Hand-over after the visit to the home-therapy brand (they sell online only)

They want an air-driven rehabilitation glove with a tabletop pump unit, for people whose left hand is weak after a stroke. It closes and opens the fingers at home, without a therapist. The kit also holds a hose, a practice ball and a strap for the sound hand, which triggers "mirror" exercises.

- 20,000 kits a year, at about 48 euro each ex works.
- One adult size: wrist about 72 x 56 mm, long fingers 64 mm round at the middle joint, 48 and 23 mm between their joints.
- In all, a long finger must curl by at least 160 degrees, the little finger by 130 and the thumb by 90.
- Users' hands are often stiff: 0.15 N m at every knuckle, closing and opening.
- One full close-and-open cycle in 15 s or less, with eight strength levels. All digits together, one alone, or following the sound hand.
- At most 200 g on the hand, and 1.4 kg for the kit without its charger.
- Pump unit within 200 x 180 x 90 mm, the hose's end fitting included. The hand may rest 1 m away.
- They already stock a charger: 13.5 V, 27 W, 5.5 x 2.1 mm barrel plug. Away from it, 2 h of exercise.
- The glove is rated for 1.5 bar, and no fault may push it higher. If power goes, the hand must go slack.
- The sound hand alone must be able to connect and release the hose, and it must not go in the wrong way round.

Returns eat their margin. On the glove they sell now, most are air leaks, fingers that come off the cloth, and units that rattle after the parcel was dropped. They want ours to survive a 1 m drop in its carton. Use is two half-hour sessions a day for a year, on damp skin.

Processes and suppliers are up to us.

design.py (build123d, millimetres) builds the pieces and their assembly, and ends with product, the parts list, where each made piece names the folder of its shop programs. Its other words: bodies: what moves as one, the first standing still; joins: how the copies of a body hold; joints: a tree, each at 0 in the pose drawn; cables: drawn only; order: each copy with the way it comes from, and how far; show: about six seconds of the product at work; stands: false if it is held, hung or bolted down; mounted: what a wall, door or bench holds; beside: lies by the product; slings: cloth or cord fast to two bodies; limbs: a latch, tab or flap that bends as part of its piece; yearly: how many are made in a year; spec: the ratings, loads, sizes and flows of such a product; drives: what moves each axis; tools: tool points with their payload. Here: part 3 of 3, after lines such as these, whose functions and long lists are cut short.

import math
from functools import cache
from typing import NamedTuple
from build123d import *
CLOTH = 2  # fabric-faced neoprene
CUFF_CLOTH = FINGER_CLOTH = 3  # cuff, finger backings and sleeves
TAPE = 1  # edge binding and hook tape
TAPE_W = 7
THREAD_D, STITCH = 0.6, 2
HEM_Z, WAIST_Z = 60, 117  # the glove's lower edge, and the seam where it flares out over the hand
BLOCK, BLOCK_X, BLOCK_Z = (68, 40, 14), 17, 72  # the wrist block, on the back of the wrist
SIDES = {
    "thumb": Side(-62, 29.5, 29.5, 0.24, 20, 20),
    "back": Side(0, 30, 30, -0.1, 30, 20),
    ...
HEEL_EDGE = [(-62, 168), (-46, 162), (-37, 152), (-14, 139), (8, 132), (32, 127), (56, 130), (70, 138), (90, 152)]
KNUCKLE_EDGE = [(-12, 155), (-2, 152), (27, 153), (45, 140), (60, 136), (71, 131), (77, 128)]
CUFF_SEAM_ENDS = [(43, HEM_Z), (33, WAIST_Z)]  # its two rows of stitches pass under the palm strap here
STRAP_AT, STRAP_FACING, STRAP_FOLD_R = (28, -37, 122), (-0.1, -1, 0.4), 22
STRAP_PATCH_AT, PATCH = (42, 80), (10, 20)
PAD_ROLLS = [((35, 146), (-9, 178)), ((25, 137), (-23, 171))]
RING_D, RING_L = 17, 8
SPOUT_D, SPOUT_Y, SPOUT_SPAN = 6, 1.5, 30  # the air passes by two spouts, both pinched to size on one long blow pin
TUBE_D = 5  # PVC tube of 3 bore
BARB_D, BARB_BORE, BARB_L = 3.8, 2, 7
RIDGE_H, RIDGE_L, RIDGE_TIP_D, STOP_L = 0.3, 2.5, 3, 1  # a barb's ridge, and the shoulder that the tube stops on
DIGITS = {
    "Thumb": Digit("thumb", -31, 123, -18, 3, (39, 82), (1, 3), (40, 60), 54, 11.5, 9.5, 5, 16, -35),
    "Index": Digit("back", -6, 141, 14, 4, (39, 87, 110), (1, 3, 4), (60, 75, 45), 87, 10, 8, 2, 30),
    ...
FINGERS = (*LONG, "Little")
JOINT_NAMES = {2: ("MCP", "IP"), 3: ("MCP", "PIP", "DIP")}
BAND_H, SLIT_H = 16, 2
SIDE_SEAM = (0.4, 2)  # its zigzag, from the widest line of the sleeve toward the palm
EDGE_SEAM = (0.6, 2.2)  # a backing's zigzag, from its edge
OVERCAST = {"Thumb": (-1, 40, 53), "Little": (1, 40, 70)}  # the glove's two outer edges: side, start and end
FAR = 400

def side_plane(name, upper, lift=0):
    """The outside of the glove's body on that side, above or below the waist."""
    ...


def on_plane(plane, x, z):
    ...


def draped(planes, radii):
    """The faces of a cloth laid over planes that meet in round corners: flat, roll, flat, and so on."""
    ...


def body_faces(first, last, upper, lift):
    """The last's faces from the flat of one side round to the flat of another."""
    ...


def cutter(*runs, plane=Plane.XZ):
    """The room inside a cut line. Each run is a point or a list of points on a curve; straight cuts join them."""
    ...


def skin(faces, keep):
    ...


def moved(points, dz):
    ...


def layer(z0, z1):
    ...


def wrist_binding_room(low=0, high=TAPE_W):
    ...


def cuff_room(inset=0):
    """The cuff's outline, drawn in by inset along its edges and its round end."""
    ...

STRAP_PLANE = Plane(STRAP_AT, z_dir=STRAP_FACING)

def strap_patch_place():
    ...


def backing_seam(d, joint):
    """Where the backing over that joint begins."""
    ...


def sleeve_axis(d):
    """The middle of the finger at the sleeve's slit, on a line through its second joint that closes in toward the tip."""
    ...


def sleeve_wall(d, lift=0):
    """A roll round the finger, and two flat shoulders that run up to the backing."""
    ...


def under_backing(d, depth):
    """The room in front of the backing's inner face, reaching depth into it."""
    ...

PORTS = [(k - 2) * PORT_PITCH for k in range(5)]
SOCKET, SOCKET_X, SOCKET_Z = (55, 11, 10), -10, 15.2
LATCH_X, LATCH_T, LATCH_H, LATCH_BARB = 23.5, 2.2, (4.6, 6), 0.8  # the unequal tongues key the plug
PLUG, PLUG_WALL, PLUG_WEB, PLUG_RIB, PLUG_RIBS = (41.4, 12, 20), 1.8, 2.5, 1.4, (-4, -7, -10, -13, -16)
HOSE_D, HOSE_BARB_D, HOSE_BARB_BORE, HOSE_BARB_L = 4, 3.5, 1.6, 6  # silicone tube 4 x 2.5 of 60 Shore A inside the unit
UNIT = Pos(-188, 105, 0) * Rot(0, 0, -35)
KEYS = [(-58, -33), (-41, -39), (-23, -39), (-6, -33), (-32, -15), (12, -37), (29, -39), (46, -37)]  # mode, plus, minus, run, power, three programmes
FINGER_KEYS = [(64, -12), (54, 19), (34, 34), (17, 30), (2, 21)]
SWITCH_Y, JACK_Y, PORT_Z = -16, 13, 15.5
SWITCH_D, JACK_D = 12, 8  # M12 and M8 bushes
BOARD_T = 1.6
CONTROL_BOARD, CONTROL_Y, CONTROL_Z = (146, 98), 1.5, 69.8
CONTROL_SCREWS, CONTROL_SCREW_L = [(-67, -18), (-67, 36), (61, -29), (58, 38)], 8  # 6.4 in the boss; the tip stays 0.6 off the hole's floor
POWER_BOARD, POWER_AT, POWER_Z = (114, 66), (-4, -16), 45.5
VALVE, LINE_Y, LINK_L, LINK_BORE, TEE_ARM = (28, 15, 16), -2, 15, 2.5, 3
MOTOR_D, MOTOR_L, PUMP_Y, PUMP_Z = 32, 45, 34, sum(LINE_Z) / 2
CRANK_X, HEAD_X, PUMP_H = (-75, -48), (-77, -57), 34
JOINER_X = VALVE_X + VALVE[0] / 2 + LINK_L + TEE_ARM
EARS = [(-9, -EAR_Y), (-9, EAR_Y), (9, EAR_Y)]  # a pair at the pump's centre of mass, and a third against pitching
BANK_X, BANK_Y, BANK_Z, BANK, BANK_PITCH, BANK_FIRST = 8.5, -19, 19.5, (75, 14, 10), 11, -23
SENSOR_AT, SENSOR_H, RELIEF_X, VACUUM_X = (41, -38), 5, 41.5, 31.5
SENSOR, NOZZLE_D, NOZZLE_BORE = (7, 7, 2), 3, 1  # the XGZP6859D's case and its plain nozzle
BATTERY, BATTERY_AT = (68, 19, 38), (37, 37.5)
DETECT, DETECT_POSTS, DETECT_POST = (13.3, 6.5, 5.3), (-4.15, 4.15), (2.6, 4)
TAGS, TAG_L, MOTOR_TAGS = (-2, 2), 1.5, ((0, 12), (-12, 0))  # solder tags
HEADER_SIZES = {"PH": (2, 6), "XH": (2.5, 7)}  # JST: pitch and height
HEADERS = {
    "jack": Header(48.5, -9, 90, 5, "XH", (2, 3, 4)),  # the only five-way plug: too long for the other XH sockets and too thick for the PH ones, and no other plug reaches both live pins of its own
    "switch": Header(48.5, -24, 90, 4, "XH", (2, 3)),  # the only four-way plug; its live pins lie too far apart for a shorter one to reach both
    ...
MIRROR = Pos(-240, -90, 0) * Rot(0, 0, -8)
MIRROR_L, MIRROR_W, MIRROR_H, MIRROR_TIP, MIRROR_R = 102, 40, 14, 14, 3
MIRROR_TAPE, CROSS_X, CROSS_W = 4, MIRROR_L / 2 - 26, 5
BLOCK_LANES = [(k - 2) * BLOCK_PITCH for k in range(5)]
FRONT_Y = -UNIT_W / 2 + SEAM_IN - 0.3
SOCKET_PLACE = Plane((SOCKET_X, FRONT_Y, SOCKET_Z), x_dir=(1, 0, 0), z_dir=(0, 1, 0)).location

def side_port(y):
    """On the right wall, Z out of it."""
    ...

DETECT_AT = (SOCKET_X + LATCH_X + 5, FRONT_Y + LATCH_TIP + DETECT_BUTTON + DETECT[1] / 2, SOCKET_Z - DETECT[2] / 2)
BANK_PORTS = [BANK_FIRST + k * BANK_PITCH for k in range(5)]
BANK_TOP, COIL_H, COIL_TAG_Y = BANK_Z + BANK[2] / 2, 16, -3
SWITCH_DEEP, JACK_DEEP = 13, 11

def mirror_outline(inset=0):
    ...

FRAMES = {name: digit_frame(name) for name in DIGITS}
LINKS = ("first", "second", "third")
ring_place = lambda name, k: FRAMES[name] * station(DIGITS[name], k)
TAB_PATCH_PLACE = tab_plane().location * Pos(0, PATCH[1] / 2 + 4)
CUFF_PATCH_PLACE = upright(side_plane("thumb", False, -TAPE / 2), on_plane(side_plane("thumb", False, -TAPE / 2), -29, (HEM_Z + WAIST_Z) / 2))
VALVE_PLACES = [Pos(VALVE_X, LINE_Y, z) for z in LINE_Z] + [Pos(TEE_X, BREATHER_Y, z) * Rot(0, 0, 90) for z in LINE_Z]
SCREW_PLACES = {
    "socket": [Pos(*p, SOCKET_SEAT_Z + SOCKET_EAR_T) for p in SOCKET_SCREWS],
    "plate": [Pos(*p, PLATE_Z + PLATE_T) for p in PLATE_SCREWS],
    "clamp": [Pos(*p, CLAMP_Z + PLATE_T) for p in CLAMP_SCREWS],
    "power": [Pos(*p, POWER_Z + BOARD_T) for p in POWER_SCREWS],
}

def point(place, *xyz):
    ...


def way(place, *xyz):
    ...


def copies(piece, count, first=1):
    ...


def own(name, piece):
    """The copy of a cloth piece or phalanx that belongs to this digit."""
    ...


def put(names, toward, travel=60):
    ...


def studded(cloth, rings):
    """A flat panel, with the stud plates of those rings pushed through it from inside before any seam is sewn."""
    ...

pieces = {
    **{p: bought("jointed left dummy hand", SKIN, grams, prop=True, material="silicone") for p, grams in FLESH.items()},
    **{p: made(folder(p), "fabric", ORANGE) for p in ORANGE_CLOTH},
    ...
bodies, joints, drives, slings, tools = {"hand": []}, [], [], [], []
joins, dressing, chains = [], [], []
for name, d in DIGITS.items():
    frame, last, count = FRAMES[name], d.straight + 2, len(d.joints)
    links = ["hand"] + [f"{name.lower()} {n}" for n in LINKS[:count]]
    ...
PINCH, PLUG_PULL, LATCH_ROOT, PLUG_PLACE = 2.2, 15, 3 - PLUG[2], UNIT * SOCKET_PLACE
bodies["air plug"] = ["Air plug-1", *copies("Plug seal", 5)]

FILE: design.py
limbs = [{"name": f"{name} latch", "of": "Air plug-1", "box": [[side * LATCH_X - LATCH_T, -PLUG[1] / 2, LATCH_ROOT], [side * LATCH_X + LATCH_T, PLUG[1] / 2, PLUG_PULL]],
          "at": point(PLUG_PLACE, side * LATCH_X, 0, LATCH_ROOT), "axis": way(PLUG_PLACE, 0, -side, 0), "range": [0, PINCH]} for name, side in (("left", -1), ("right", 1))]
joints.append({"name": "unplug", "type": "slide", "on": "hand", "moves": "air plug", "at": point(PLUG_PLACE, 0, 0, 0), "axis": way(PLUG_PLACE, 0, 0, -1), "range": [0, PLUG_PULL],
               "comes_out": True, "after": {limb["name"]: PINCH for limb in limbs}, "holds_by": ["Air plug-1", "Air socket-1"]})

SCREWS = dict(zip(SCREW_PLACES, (copies("Screw", len(places), 1 + sum(map(len, list(SCREW_PLACES.values())[:k]))) for k, places in enumerate(SCREW_PLACES.values()))))
joins += [[a + "-1", b + "-1", "sew"] for a, b in (
    ("Hand back", "Wrist wrap"), ("Heel", "Wrist wrap"), ("Heel", "Hand back"), ("Heel binding", "Heel"), ("Cuff", "Wrist wrap"), ("Cuff binding", "Cuff"), ("Wrist binding", "Wrist wrap"), ("Cuff hook patch", "Cuff"),
    ("Knuckle panel", "Hand back"), ("Web strap", "Palm strap"), ("Upper pad roll", "Palm strap"), ("Lower pad roll", "Palm strap"), ("Hook patch", "Palm strap"), ("Mirror binding", "Mirror strap"))]
joins += [["Hook patch-2", "Web strap-1", "sew"], ["Cuff hook patch-2", "Mirror strap-1", "sew"], ["Mirror button-1", "Mirror strap-1", "glue"], ["Wrist block base-1", "Wrist wrap-1", "sew"]]
joins += [["Hook patch-1", "Cuff-1", "sew"], ["Hook patch-2", "Hand back-1", "sew"]]  # hook and loop, which the wearer peels open
joins += [[c, "Valve bank-1", "glue"] for c in copies("Bank screw", 2) + ["Relief valve-1", "Vacuum relief valve-1"]]  # thread lock
joins += [[f"{nut} nut-1", f"{part}-1", "glue"] for nut, part in (("Switch", "Power switch"), ("Jack", "Charging jack"))]  # thread lock
joins += [["Panel-1", "Top shell-1", "glue"], ["Pump sleeve-1", "Pump-1", "press"], ["Plug switch-1", "Base-1", "glue"], ["Foam pad-5", "Pump-1", "glue"], ["Foam pad-6", "Battery-1", "glue"]]
joins += [[c, "Base-1", "glue"] for c in copies("Foot", 4) + ["Foam pad-1", "Foam pad-3", "Foam pad-5"]]
joins += [[f"Foam pad-{k}", f"Valve-{v}", "glue"] for k, v in ((1, 1), (2, 1), (2, 2), (3, 3), (4, 3), (4, 4))]
for k in (1, 2):
    ends = [("Pump-1", f"Tee-{k}"), (f"Tee-{k}", f"Valve-{k}"), (f"Valve-{k}", "Y piece-1"), (f"Tee-{k}", f"Valve-{k + 2}")]
    joins += [[f"Link hose-{2 * n + k}", end, "press"] for n, pair in enumerate(ends) for end in pair]
joins += [[c, "Control board-1", "solder"] for c in copies("Key electrode", len(KEYS + FINGER_KEYS))] + [["Pressure sensor-1", "Power board-1", "solder"]]
joins += [["Hose clip-1", "Pressure sensor-1", "clamp"]]  # with the hose between them

TOP, BELOW, ALONG, AHEAD = (0, 0, 1), (0, 0, -1), way(UNIT, 1, 0, 0), way(UNIT, 0, -1, 0)
OUT_RIGHT, IN_RIGHT = way(UNIT * side_port(0), 0, 0, 1), way(UNIT * side_port(0), 0, 0, -1)
order = [
    {"put": ["Base-1"]},
    put(copies("Foot", 4), BELOW, 10),
    put(["Power switch-1", "Charging jack-1"], OUT_RIGHT, 25),
    put(["Switch nut-1", "Jack nut-1"], IN_RIGHT, 16),
    {"put": ["Air socket-1"], "path": [[3.6 * v for v in way(UNIT, 0, 1, 0)], [0, 0, 70]]},
    put(SCREWS["socket"], TOP, 70),
    put(["Plug switch-1", "Foam pad-1", "Foam pad-3", "Foam pad-5", "Battery-1"], TOP, 70),
    put("Foam pad-6", TOP), put("Battery clamp-1", TOP), put(SCREWS["clamp"], TOP),
    {"group": "pump", "steps": [
        {"put": ["Pump-1"]}, put("Pump sleeve-1", ALONG, 45), put(copies("Link hose", 2), ALONG, 10), put(copies("Tee", 2), ALONG, 10), put(copies("Link hose", 2, 3), ALONG, 10), put(copies("Link hose", 2, 7), AHEAD, 10),
        put("Valve-1", ALONG, 10), put("Valve-3", AHEAD, 10), put(["Foam pad-2", "Foam pad-4"], TOP, 10), put("Valve-2", ALONG, 40), put("Valve-4", AHEAD, 40), put(copies("Link hose", 2, 5), ALONG, 10), put("Y piece-1", ALONG, 10)]},
    put("@pump", TOP, 70), put(copies("Pump screw", len(EARS)), TOP),
    {"group": "valve bank", "steps": [{"put": ["Valve bank-1"]}, put("Valve plate-1", BELOW, 10), put(copies("Bank screw", 2), BELOW, 10), put(["Relief valve-1", "Vacuum relief valve-1"], TOP, 30)]},
    put("@valve bank", TOP, 70), put(SCREWS["plate"], TOP, 70),
    {"group": "power board", "steps": [{"put": ["Power board-1"]}, put("Pressure sensor-1", TOP, 10)]},
    put("@power board", TOP, 30), put(SCREWS["power"], TOP, 30), put("Hose clip-1", TOP, 10),  # the sensor's hose goes on with its clip, and the base's leads are plugged in from above
    put("Band-1", TOP, 70),
    {"group": "control board", "steps": [{"put": ["Control board-1"]}, put(copies("Key electrode", len(KEYS + FINGER_KEYS)), TOP, 15)]},
    {"group": "top", "steps": [{"put": ["Top shell-1"]}, put("@control board", BELOW, 30), put(copies("Control screw", len(CONTROL_SCREWS)), BELOW, 30), put("Panel-1", TOP, 10)]},
    put("@top", TOP), put(copies("Case screw", 4), BELOW, 80),  # the link is plugged in while the top is held 100 above the band
    {"group": "wrist", "steps": [{"put": ["Wrist wrap-1"]}, put("Wrist block base-1", (0, 1, 0), 20), put("Wrist block cover-1", (0, 1, 0), 20), put(copies("Block screw", 4), (0, -1, 0), 20)]},
    put("@wrist", TOP, 30), put("Hand-1", TOP, 120),
    *(put(own(name, f"{n} phalanx"), way(FRAMES[name], 0, 0, 1)) for name, d in DIGITS.items() for n in LINKS[:len(d.joints)]),
    studded("Hand back-1", [(name, 0) for name in DIGITS]), studded("Knuckle panel-1", [(name, 1) for name in FINGERS]),
    put("@hand back-1", (0, 1, 0)), put("Heel-1", (0, -1, 0)), put("Heel binding-1", (0, -1, 0)), put("Wrist binding-1", (0, 1, 0)), put("@knuckle panel-1", (0, 1, 0)),
    *dressing,
    put("Cuff hook patch-1", way(CUFF_PATCH_PLACE, 0, 0, 1)), {"put": ["Cuff-1"], "in_place": "wound"}, {"put": ["Cuff binding-1"], "in_place": "wound"},
    put("Hook patch-1", way(strap_patch_place(), 0, 0, 1)), put("Hook patch-2", way(TAB_PATCH_PLACE, 0, 0, 1)), {"put": ["Web strap-1"], "in_place": "wound"},
    put("Palm strap-1", (0.6, -0.8, 0)), put("Upper pad roll-1", STRAP_FACING), put("Lower pad roll-1", STRAP_FACING),
    *chains,
    {"group": "air plug", "steps": [{"put": ["Air plug-1"]}, put(copies("Plug seal", 5), way(UNIT, 0, 1, 0), 15)]}, put("@air plug", way(UNIT, 0, -1, 0), 30),
    {"group": "mirror strap", "steps": [{"put": ["Mirror strap-1"]}, put("Mirror binding-1", TOP, 10), put("Cuff hook patch-2", way(MIRROR, 0, -1, 0), 45), put("Mirror button-1", way(MIRROR, 0, -1, 0), 45)]},
    put("@mirror strap", TOP, 20), put("Ball-1", TOP, 20),
]


# ---------------------------------------------------------------- air lines and wiring
def line(d, finish, *stops, place=Location(), body="hand"):
    return {"d": d, "finish": finish, "through": [[body, point(place, *p), way(place, *v)] for p, v in stops]}


def turtle(start, heading, moves):
    """Stops on the floor along straights (length) and turns (degrees to the left, radius)."""
    place = Pos(start) * Rot(0, 0, heading)
    for move in moves:
        if isinstance(move, tuple):
            angle, radius = move
            steps, pivot = math.ceil(abs(angle) / 50), math.copysign(radius, angle)
            for _ in range(steps):
                place *= Pos(0, pivot) * Rot(0, 0, angle / steps) * Pos(0, -pivot)
                yield place
        else:
            place *= Pos(move, 0)
            yield place


HOSE_Y, HOSE_BEND = SIDES["back"].at_hem + BLOCK[2] / 2, 24
RIBBON = list(turtle((BLOCK_X, HOSE_Y + HOSE_BEND, TUBE_D / 2), 90, [2, (-90, 32), 20, (180, 32), 70, (-180, 32), 70, (180, 32), 92, (90, 42), 241, (-90, 42), 132, (-125, 32)]))  # 1.25 m from wrist block to plug
TUBE_WAYS = {"Thumb": [((-30, 28, 99), (0.7, 0.7, 0)), ((-14, 37, 104), (1, 0.15, 0))], "Little": [((50, 37, 103), (-1, 0, 0.3))]}

# Rails: 13.5 V 2 A from a bought mains adapter (not drawn), through the charging jack and a 2.5 A fuse, to the 0.67 A charger and an 8.5 V 3 A converter: 26 W with all running.
#   Drives: 7.4 V 2.5 A from the pack, through its 3 A fuse, or from that converter; then through the power switch. Logic: 5 V 0.3 A, stepped down from the drives' rail.
# Pump, 1.2 A: resettable fuse of 1.5 A and PWM low-side switch of the power board; "pump" leads.
# Pressure and intake valves (closing), suction and exhaust valves (opening), 0.1 A each: one switch a pair; leads of the same names.
# Five digit valves, 0.1 A each: a switch each; "bank" leads. All valves share a resettable fuse of 1.1 A.
# Pressure sensor: on the power board, on a hose from the bank. Plug switch: an input of the control board, by the "plug" leads and the twelve-way link.
#   Mirror button: by radio, to a receiver on the control board
#   The pack's thermistor goes to the charger by the middle "battery" lead.
# Stop: the power switch cuts pump and valves, and the digit valves vent the glove. No brakes, encoders or fans.
# The PVC tubes are solvent-bonded on the plug's spigots. Hoses and tubes go over their barbs; inside the unit and the plug they are drawn to the tips
cables = []
for k, name in enumerate(DIGITS):
    inlet, x, plug = ring_place(name, 0), BLOCK_X + BLOCK_LANES[k], UNIT * SOCKET_PLACE * Pos(PORTS[k], 0, 0)
    stops = [*((point(inlet, 0, 0, -RING_L / 2 - z), way(inlet, 0, 0, -1)) for z in (STOP_L, BARB_L)), *TUBE_WAYS.get(name, [])]
    stops += [((x, HOSE_Y, BLOCK_Z + side * BLOCK[1] / 2), BELOW) for side in (1, -1)] + [((BLOCK_X + (k - 2) * TUBE_D, HOSE_Y, TUBE_D / 2 + HOSE_BEND), BELOW)]
    stops += [(point(p, 0, (2 - k) * TUBE_D, 0), way(p, 1, 0, 0)) for p in RIBBON]
    stops += [(point(plug, 0, 0, z), way(plug, 0, 0, 1)) for z in (-PLUG[2] - 2, -PLUG_WEB - BARB_L)]
    cables.append(line(TUBE_D, "#18181a rubber", *stops))
    for stop in cables[-1]["through"][-2:]:
        stop[0] = "air plug"

RIGHT, LEFT, FRONT, BACK = (1, 0, 0), (-1, 0, 0), (0, -1, 0), (0, 1, 0)
hose = lambda *stops: line(HOSE_D, "#e8e8e0 rubber", *stops, place=UNIT)
cables += [hose(((x, BANK_Y - BANK[1] / 2 - HOSE_BARB_L, BANK_Z), FRONT), ((SOCKET_X + port, FRONT_Y + SOCKET[2] + HOSE_BARB_L, SOCKET_Z), FRONT)) for x, port in zip(BANK_PORTS, PORTS)]
COMMON = Vector(BANK_X + BANK[0] / 2 + HOSE_BARB_L, BANK_Y - 4, BANK_Z)
STEM = Vector(COMMON.X, LINE_Y, PUMP_Z)
cables.append(hose(((JOINER_X + TEE_ARM + HOSE_BARB_L, LINE_Y, PUMP_Z), RIGHT), (STEM, RIGHT), ((STEM + COMMON) / 2 + Vector(3 * HOSE_D, 0, 0), COMMON - STEM), (COMMON, LEFT)))
HOSE_R, SENSOR_TIP = 3 * HOSE_D, Vector(*SENSOR_AT, POWER_Z + BOARD_T + SENSOR_H)
SENSOR_BARB = Vector(SENSOR_AT[0], BANK_Y - BANK[1] / 2 - HOSE_BARB_L, BANK_Z)
BEND_AT = Vector(SENSOR_TIP.X, SENSOR_TIP.Y - HOSE_R, BANK_Z)
cables.append(hose((SENSOR_BARB, FRONT), (BEND_AT, FRONT), (BEND_AT + (0, -HOSE_R, HOSE_R), TOP), (SENSOR_TIP + (0, -2 * HOSE_R, 0), TOP), (SENSOR_TIP + (0, -HOSE_R, HOSE_R), BACK), (SENSOR_TIP, BELOW),
                   (SENSOR_TIP - (0, 0, SENSOR_H - SENSOR[2]), BELOW)))


def pins(name):
    """Where the leads enter a socket's plug, from pin 1 on."""
    header = HEADERS[name]
    pitch, high = HEADER_SIZES[header.series]
    place = Pos(header.x, header.y, CONTROL_Z - BOARD_T - high if name == "control" else POWER_Z + BOARD_T + high) * Rot(0, 0, header.turn)
    return [(place * Pos((k - (header.pins - 1) / 2) * pitch, 0)).position for k in range(header.pins) if k + 1 not in header.blank]


def leads(name, *ways, colours=("red", "black")):
    """One wire a pin: from its terminal along its way, up past the power board's edge, and over into the socket."""
    header = HEADERS[name]
    d, out = 1.3 if header.series == "XH" else 1, Vector(way(Rot(0, 0, header.turn), *FRONT)) * LEAD_R
    over = lambda pin: [(Vector(pin.X, pin.Y, POWER_Z) + out * 2, TOP), (pin + out * 2, TOP), (pin + out + (0, 0, LEAD_R), -out), (pin, BELOW)]
    return [line(d, f"{colours[k % len(colours)]} plastic", *stops, *over(pin), place=UNIT) for k, (stops, pin) in enumerate(zip(ways, pins(name)))]


def panel_tags(y, d, deep):
    return [((side_port(y) * Pos(0, side * d / 4, -deep - 1.5)).position, TOP) for side in (-1, 1)]


def valve_tags(k):
    return [((VALVE_PLACES[k] * Pos(x, VALVE[1] / 2 + TAG_L, 0)).position, way(VALVE_PLACES[k], 0, 1, 0)) for x in TAGS]


LEAD_R, LINK_BACK = 4, 52
MOTOR_END, PACK_END, COIL_TAG_Z = CRANK_X[1] + MOTOR_L + 2, BATTERY_AT[0] + BATTERY[0] / 2, BANK_TOP + COIL_H + TAG_L / 2
(_, upper), (beside, _) = MOTOR_TAGS
# The motor's upper tag faces the pack, so its lead leaves sideways
cables += leads("pump", [((MOTOR_END, PUMP_Y - 1, PUMP_Z + upper), FRONT)], [((MOTOR_END + 1, PUMP_Y + beside, PUMP_Z), RIGHT), ((4, 20, 31), TOP)], colours=("black", "red"))
for k, name in enumerate(("suction", "pressure", "intake", "exhaust")):
    reach = 4 if k % 2 else 7
    cables += leads(name, *([(tag, out), (tag + (Vector(out) + Vector(TOP)) * reach, TOP)] + [(tag + Vector(out) * reach + (0, 0, 19), TOP)] * (k == 0) for tag, out in valve_tags(k)[::-1]))
coil_tags = [Vector(x + dx, BANK_Y + COIL_TAG_Y - 0.4, COIL_TAG_Z) for x in BANK_PORTS for dx in TAGS]
cables += leads("bank", *([(tag, FRONT), (Vector(pin.X, pin.Y - LEAD_R, COIL_TAG_Z), FRONT)] for tag, pin in zip(coil_tags, pins("bank"))))
cables += leads("plug", *([(Vector(DETECT_AT) + (3 + x, DETECT[1] / 2 + 2, DETECT[2] / 2), TOP)] for x in TAGS), colours=("white", "black"))
cables += leads("switch", *([(tag, up), (tag + (0, 0, 10), TOP)] for tag, up in panel_tags(SWITCH_Y, SWITCH_D, SWITCH_DEEP)), colours=("red",))
cables += leads("jack", *([(tag, up)] for tag, up in panel_tags(JACK_Y, JACK_D, JACK_DEEP)))
cables += leads("battery", *([((PACK_END, BATTERY_AT[1], z), RIGHT), ((78, 30, z), FRONT), ((70, 22, z), LEFT), ((44, 22, z), LEFT)] for z in (37, 35, 33)), colours=("black", "yellow", "red"))


def link(low, high):
    """From the power board to the back of the unit and forward again: 190 long, so that the top lifts off and lies beside the unit."""
    r = 0.8 * LEAD_R
    out, back = low.Z + r - 0.2, high.Z - r
    stops = [(low.Y + r, out, BACK), (LINK_BACK - 30, out, BACK), (LINK_BACK, back - 2 * LEAD_R, BACK), (LINK_BACK + LEAD_R, back - LEAD_R, TOP), (LINK_BACK, back, FRONT), (high.Y + r, back, FRONT)]
    return line(1, "grey plastic", (low, TOP), *(((low.X, y, z), heading) for y, z, heading in stops), (high, TOP), place=UNIT)


cables += map(link, pins("link"), pins("control"))


# ---------------------------------------------------------------- seams that show
def cut_edge(faces, keep, wanted):
    """The part of a panel's rim whose edges have their middle where wanted says so."""
    panel = skin(faces, keep)
    edges = [edge for face in panel.faces() for edge in face.edges()]
    return Wire([edge for edge in edges if sum(edge.is_same(other) for other in edges) == 1 and wanted(edge @ 0.5)])


def zigzag(left, right, finish, **where):
    """A thread that goes to and fro between two lines."""
    count = round(left.length / STITCH)
    turned = (left @ 0 - right @ 0).length > (left @ 0 - right @ 1).length
    shares = [k / count for k in range(count + 1)]
    return line(THREAD_D, finish, *((right @ (1 - t if turned else t) if k % 2 else left @ t, left % t) for k, t in enumerate(shares)), **where)


def stitch(path, finish, **where):
    """A thread that follows a line."""
    count = math.ceil(path.length / STITCH)
    return line(THREAD_D, finish, *((path @ (k / count), path % (k / count)) for k in range(count + 1)), **where)


def sleeve_seam(d, start, end=FAR, side=0):
    """Along one side between two joints, or from the last joint round the tip."""
    room = lambda depth: (under_backing(d, -depth) & layer(start, end)).split(Plane(sleeve_axis(d) * Plane.XZ.offset(depth).location), Keep.TOP)
    return [cut_edge(sleeve_wall(d, FINGER_CLOTH + THREAD_D / 2), room(depth), lambda p: start + 0.1 < p.Z < end - 0.1 and side * p.X >= 0) for depth in SIDE_SEAM]


def cuff_seam(inset):
    """From the palm strap along the cuff's upper edge, round its end and back."""
    faces = body_faces("little", "back", False, CUFF_CLOTH + TAPE + THREAD_D / 2)[2:-2]
    low, high = (Vector(x, 0, z) for x, z in CUFF_SEAM_ENDS)
    end = Plane(low, z_dir=Vector(0, 1, 0).cross(high - low))
    return cut_edge(faces, cuff_room(inset).split(end, Keep.BOTTOM), lambda p: end.to_local_coords(p).Z < -0.1)


def row_on(faces, curve):
    """A curve of (x, z), laid on the cloth."""
    row = Edge.make_spline([(x, 0, z) for x, z in curve])
    return cut_edge(faces, cutter(curve, moved(curve, -TAPE_W)[::-1]), lambda p: row.distance_to((p.X, 0, p.Z)) < 0.1)


def heel_seam(inset):
    return row_on(body_faces("little", "thumb", True, TAPE + THREAD_D / 2)[2:-1], moved(HEEL_EDGE, -inset))


def wrist_seam(inset):
    return cut_edge(body_faces("thumb", "back", False, TAPE + THREAD_D / 2), wrist_binding_room(0, inset), lambda p: p.Z > HEM_Z + inset - 0.1)


def knuckle_seam(inset):
    lift = CLOTH + THREAD_D / 2
    return row_on(draped([side_plane(n, True, lift) for n in ("back", "little")], [SIDES["back"].hand_r + lift]), moved(KNUCKLE_EDGE, inset))


def seams():
    rust, charcoal, proud = "#b8541c fabric", "#3a3a3a fabric", THREAD_D / 2
    for name, d in DIGITS.items():
        on_link = lambda k: {"place": FRAMES[name], "body": f"{name.lower()} {LINKS[len(d.joints) - k]}"}
        start = d.slit if name == "Thumb" else max(d.joints[1], d.slit - BAND_H / 2)
        yield zigzag(*sleeve_seam(d, d.joints[-1]), rust, **on_link(1))
        for side in (-1, 1):
            yield zigzag(*sleeve_seam(d, start + STITCH, d.joints[-1] - STITCH / 2, side), rust, **on_link(2))
        along = lambda x, y, ends: Edge.make_line(*((x, y, z) for z in ends))
        if name in FINGERS:
            ends = d.panel_from + STITCH, backing_seam(d, 1) - STITCH
            for side in (-1, 1):
                yield zigzag(*(along(side * (d.r - inset), proud, ends) for inset in EDGE_SEAM), rust, **on_link(len(d.joints)))
        if name in OVERCAST:
            side, *ends = OVERCAST[name]
            yield zigzag(*(along(side * (d.r + proud), -inset, ends) for inset in EDGE_SEAM), rust, **on_link(len(d.joints)))
    root, half = DIGITS["Thumb"].panel_from, DIGITS["Thumb"].r - 1
    yield zigzag(*(Edge.make_line((-half, proud, root + inset), (half, proud, root + inset)) for inset in EDGE_SEAM), rust, place=FRAMES["Thumb"])
    yield zigzag(*(knuckle_seam(inset).trim(0.02, 0.98) for inset in (0.8, 2.6)), rust)
    start, end = (sum((on_plane(STRAP_PLANE.offset(CLOTH), *roll[k]) for roll in PAD_ROLLS), Vector()) / 2 + STRAP_PLANE.z_dir * 4.2 for k in (0, 1))
    along = (end - start).normalized()
    across = along.cross(STRAP_PLANE.z_dir)
    yield zigzag(*(Edge.make_line(start + across * side, end + across * side).trim(0.03, 0.85) for side in (-1, 1)), rust)
    yield zigzag(*(Edge.make_line(*(start + STRAP_PLANE.z_dir * 1.6 + along * at + across * side for side in (-5, 5))) for at in (4, 5.6)), rust)  # the tack across the pad's end
    over_patch = Pos(0, 0, TAPE + CLOTH + proud)
    yield stitch(Edge.make_ellipse(PATCH[0] / 2 - 1, PATCH[1] / 2 - 1), rust, place=strap_patch_place() * over_patch)
    yield stitch(RectangleRounded(PATCH[0] - 1, PATCH[1] - 1, 3 * THREAD_D).wire(), rust, place=TAB_PATCH_PLACE * over_patch)
    for seam in (cuff_seam, heel_seam, wrist_seam):
        yield zigzag(seam(TAPE_W - 2.4), seam(TAPE_W - 0.8), charcoal)
    end, half = MIRROR_L / 2 - MIRROR_R - CLOTH - 1, MIRROR_W / 2 - MIRROR_TAPE
    rim = cut_edge([Face.make_rect(FAR, FAR)], mirror_outline(MIRROR_TAPE - 1).split(Plane.YZ.offset(end), Keep.BOTTOM), lambda p: p.X < end - 0.1)
    yield stitch(rim, charcoal, place=MIRROR * Pos(0, 0, MIRROR_H - CLOTH + TAPE + proud))
    for x, lift in ((-MIRROR_L / 2, 0), (CROSS_X - CROSS_W / 2 + 1, TAPE), (CROSS_X + CROSS_W / 2 - 1, TAPE)):
        yield stitch(Edge.make_line((x, 1 - half), (x, half - 1)), charcoal, place=MIRROR * Pos(0, 0, MIRROR_H - CLOTH + lift + proud))


cables += seams()


def curl(names, share):
    return {f"{n.lower()} {joint}": round(share * most) for n in names for joint, most in zip(JOINT_NAMES[len(DIGITS[n].joints)], DIGITS[n].ranges)}


product = {
    "name": "Pneumatic hand rehabilitation glove with pump unit",
    "yearly": 20000,
    "pieces": pieces,
    "bodies": bodies,
    "joins": joins,
    "joints": joints,
    "limbs": limbs,
    "drives": drives,
    "slings": slings,
    "tools": tools,
    "cables": cables,
    "order": order,
    "show": [
        {"light": True, "seconds": 0.5},
        {"move": curl(["Index"], 0.85), "seconds": 1},
        {"move": curl(["Index"], 0), "seconds": 1},
        {"move": curl(FINGERS, 1), "seconds": 1.5},
        {"move": curl(["Thumb"], 1), "seconds": 1},
        {"move": curl(DIGITS, 0), "seconds": 1.5},
    ],
    "stands": False,
    "mounted": ["Hand-1", "Base-1"],  # the wearer holds up the hand; the pump unit only stands on its four feet
    "beside": ["Ball-1", "Mirror strap-1", "Mirror binding-1", "Cuff hook patch-2", "Mirror button-1"],
    "spec": {
        "grams": 1250,
        "volts": 13.5,
        "watts": 27,
        "run_hours": 2,  # 23.7 Wh at 9 W, less a fifth for a year's use: the pump runs for half of each cycle
        "loads": [{"in": "Bellows-1", "bar": 1.5}],
        "flows": [{"of": "air", "bar": 1.5, "in": point(ring_place(n, 0), 0, 0, -RING_L / 2 - BARB_L + RIDGE_L), "out": point(ring_place(n, d.straight + 2), 0, SPOUT_D / 2, 0), "bore": 1.5} for n, d in DIGITS.items()],
    },
}
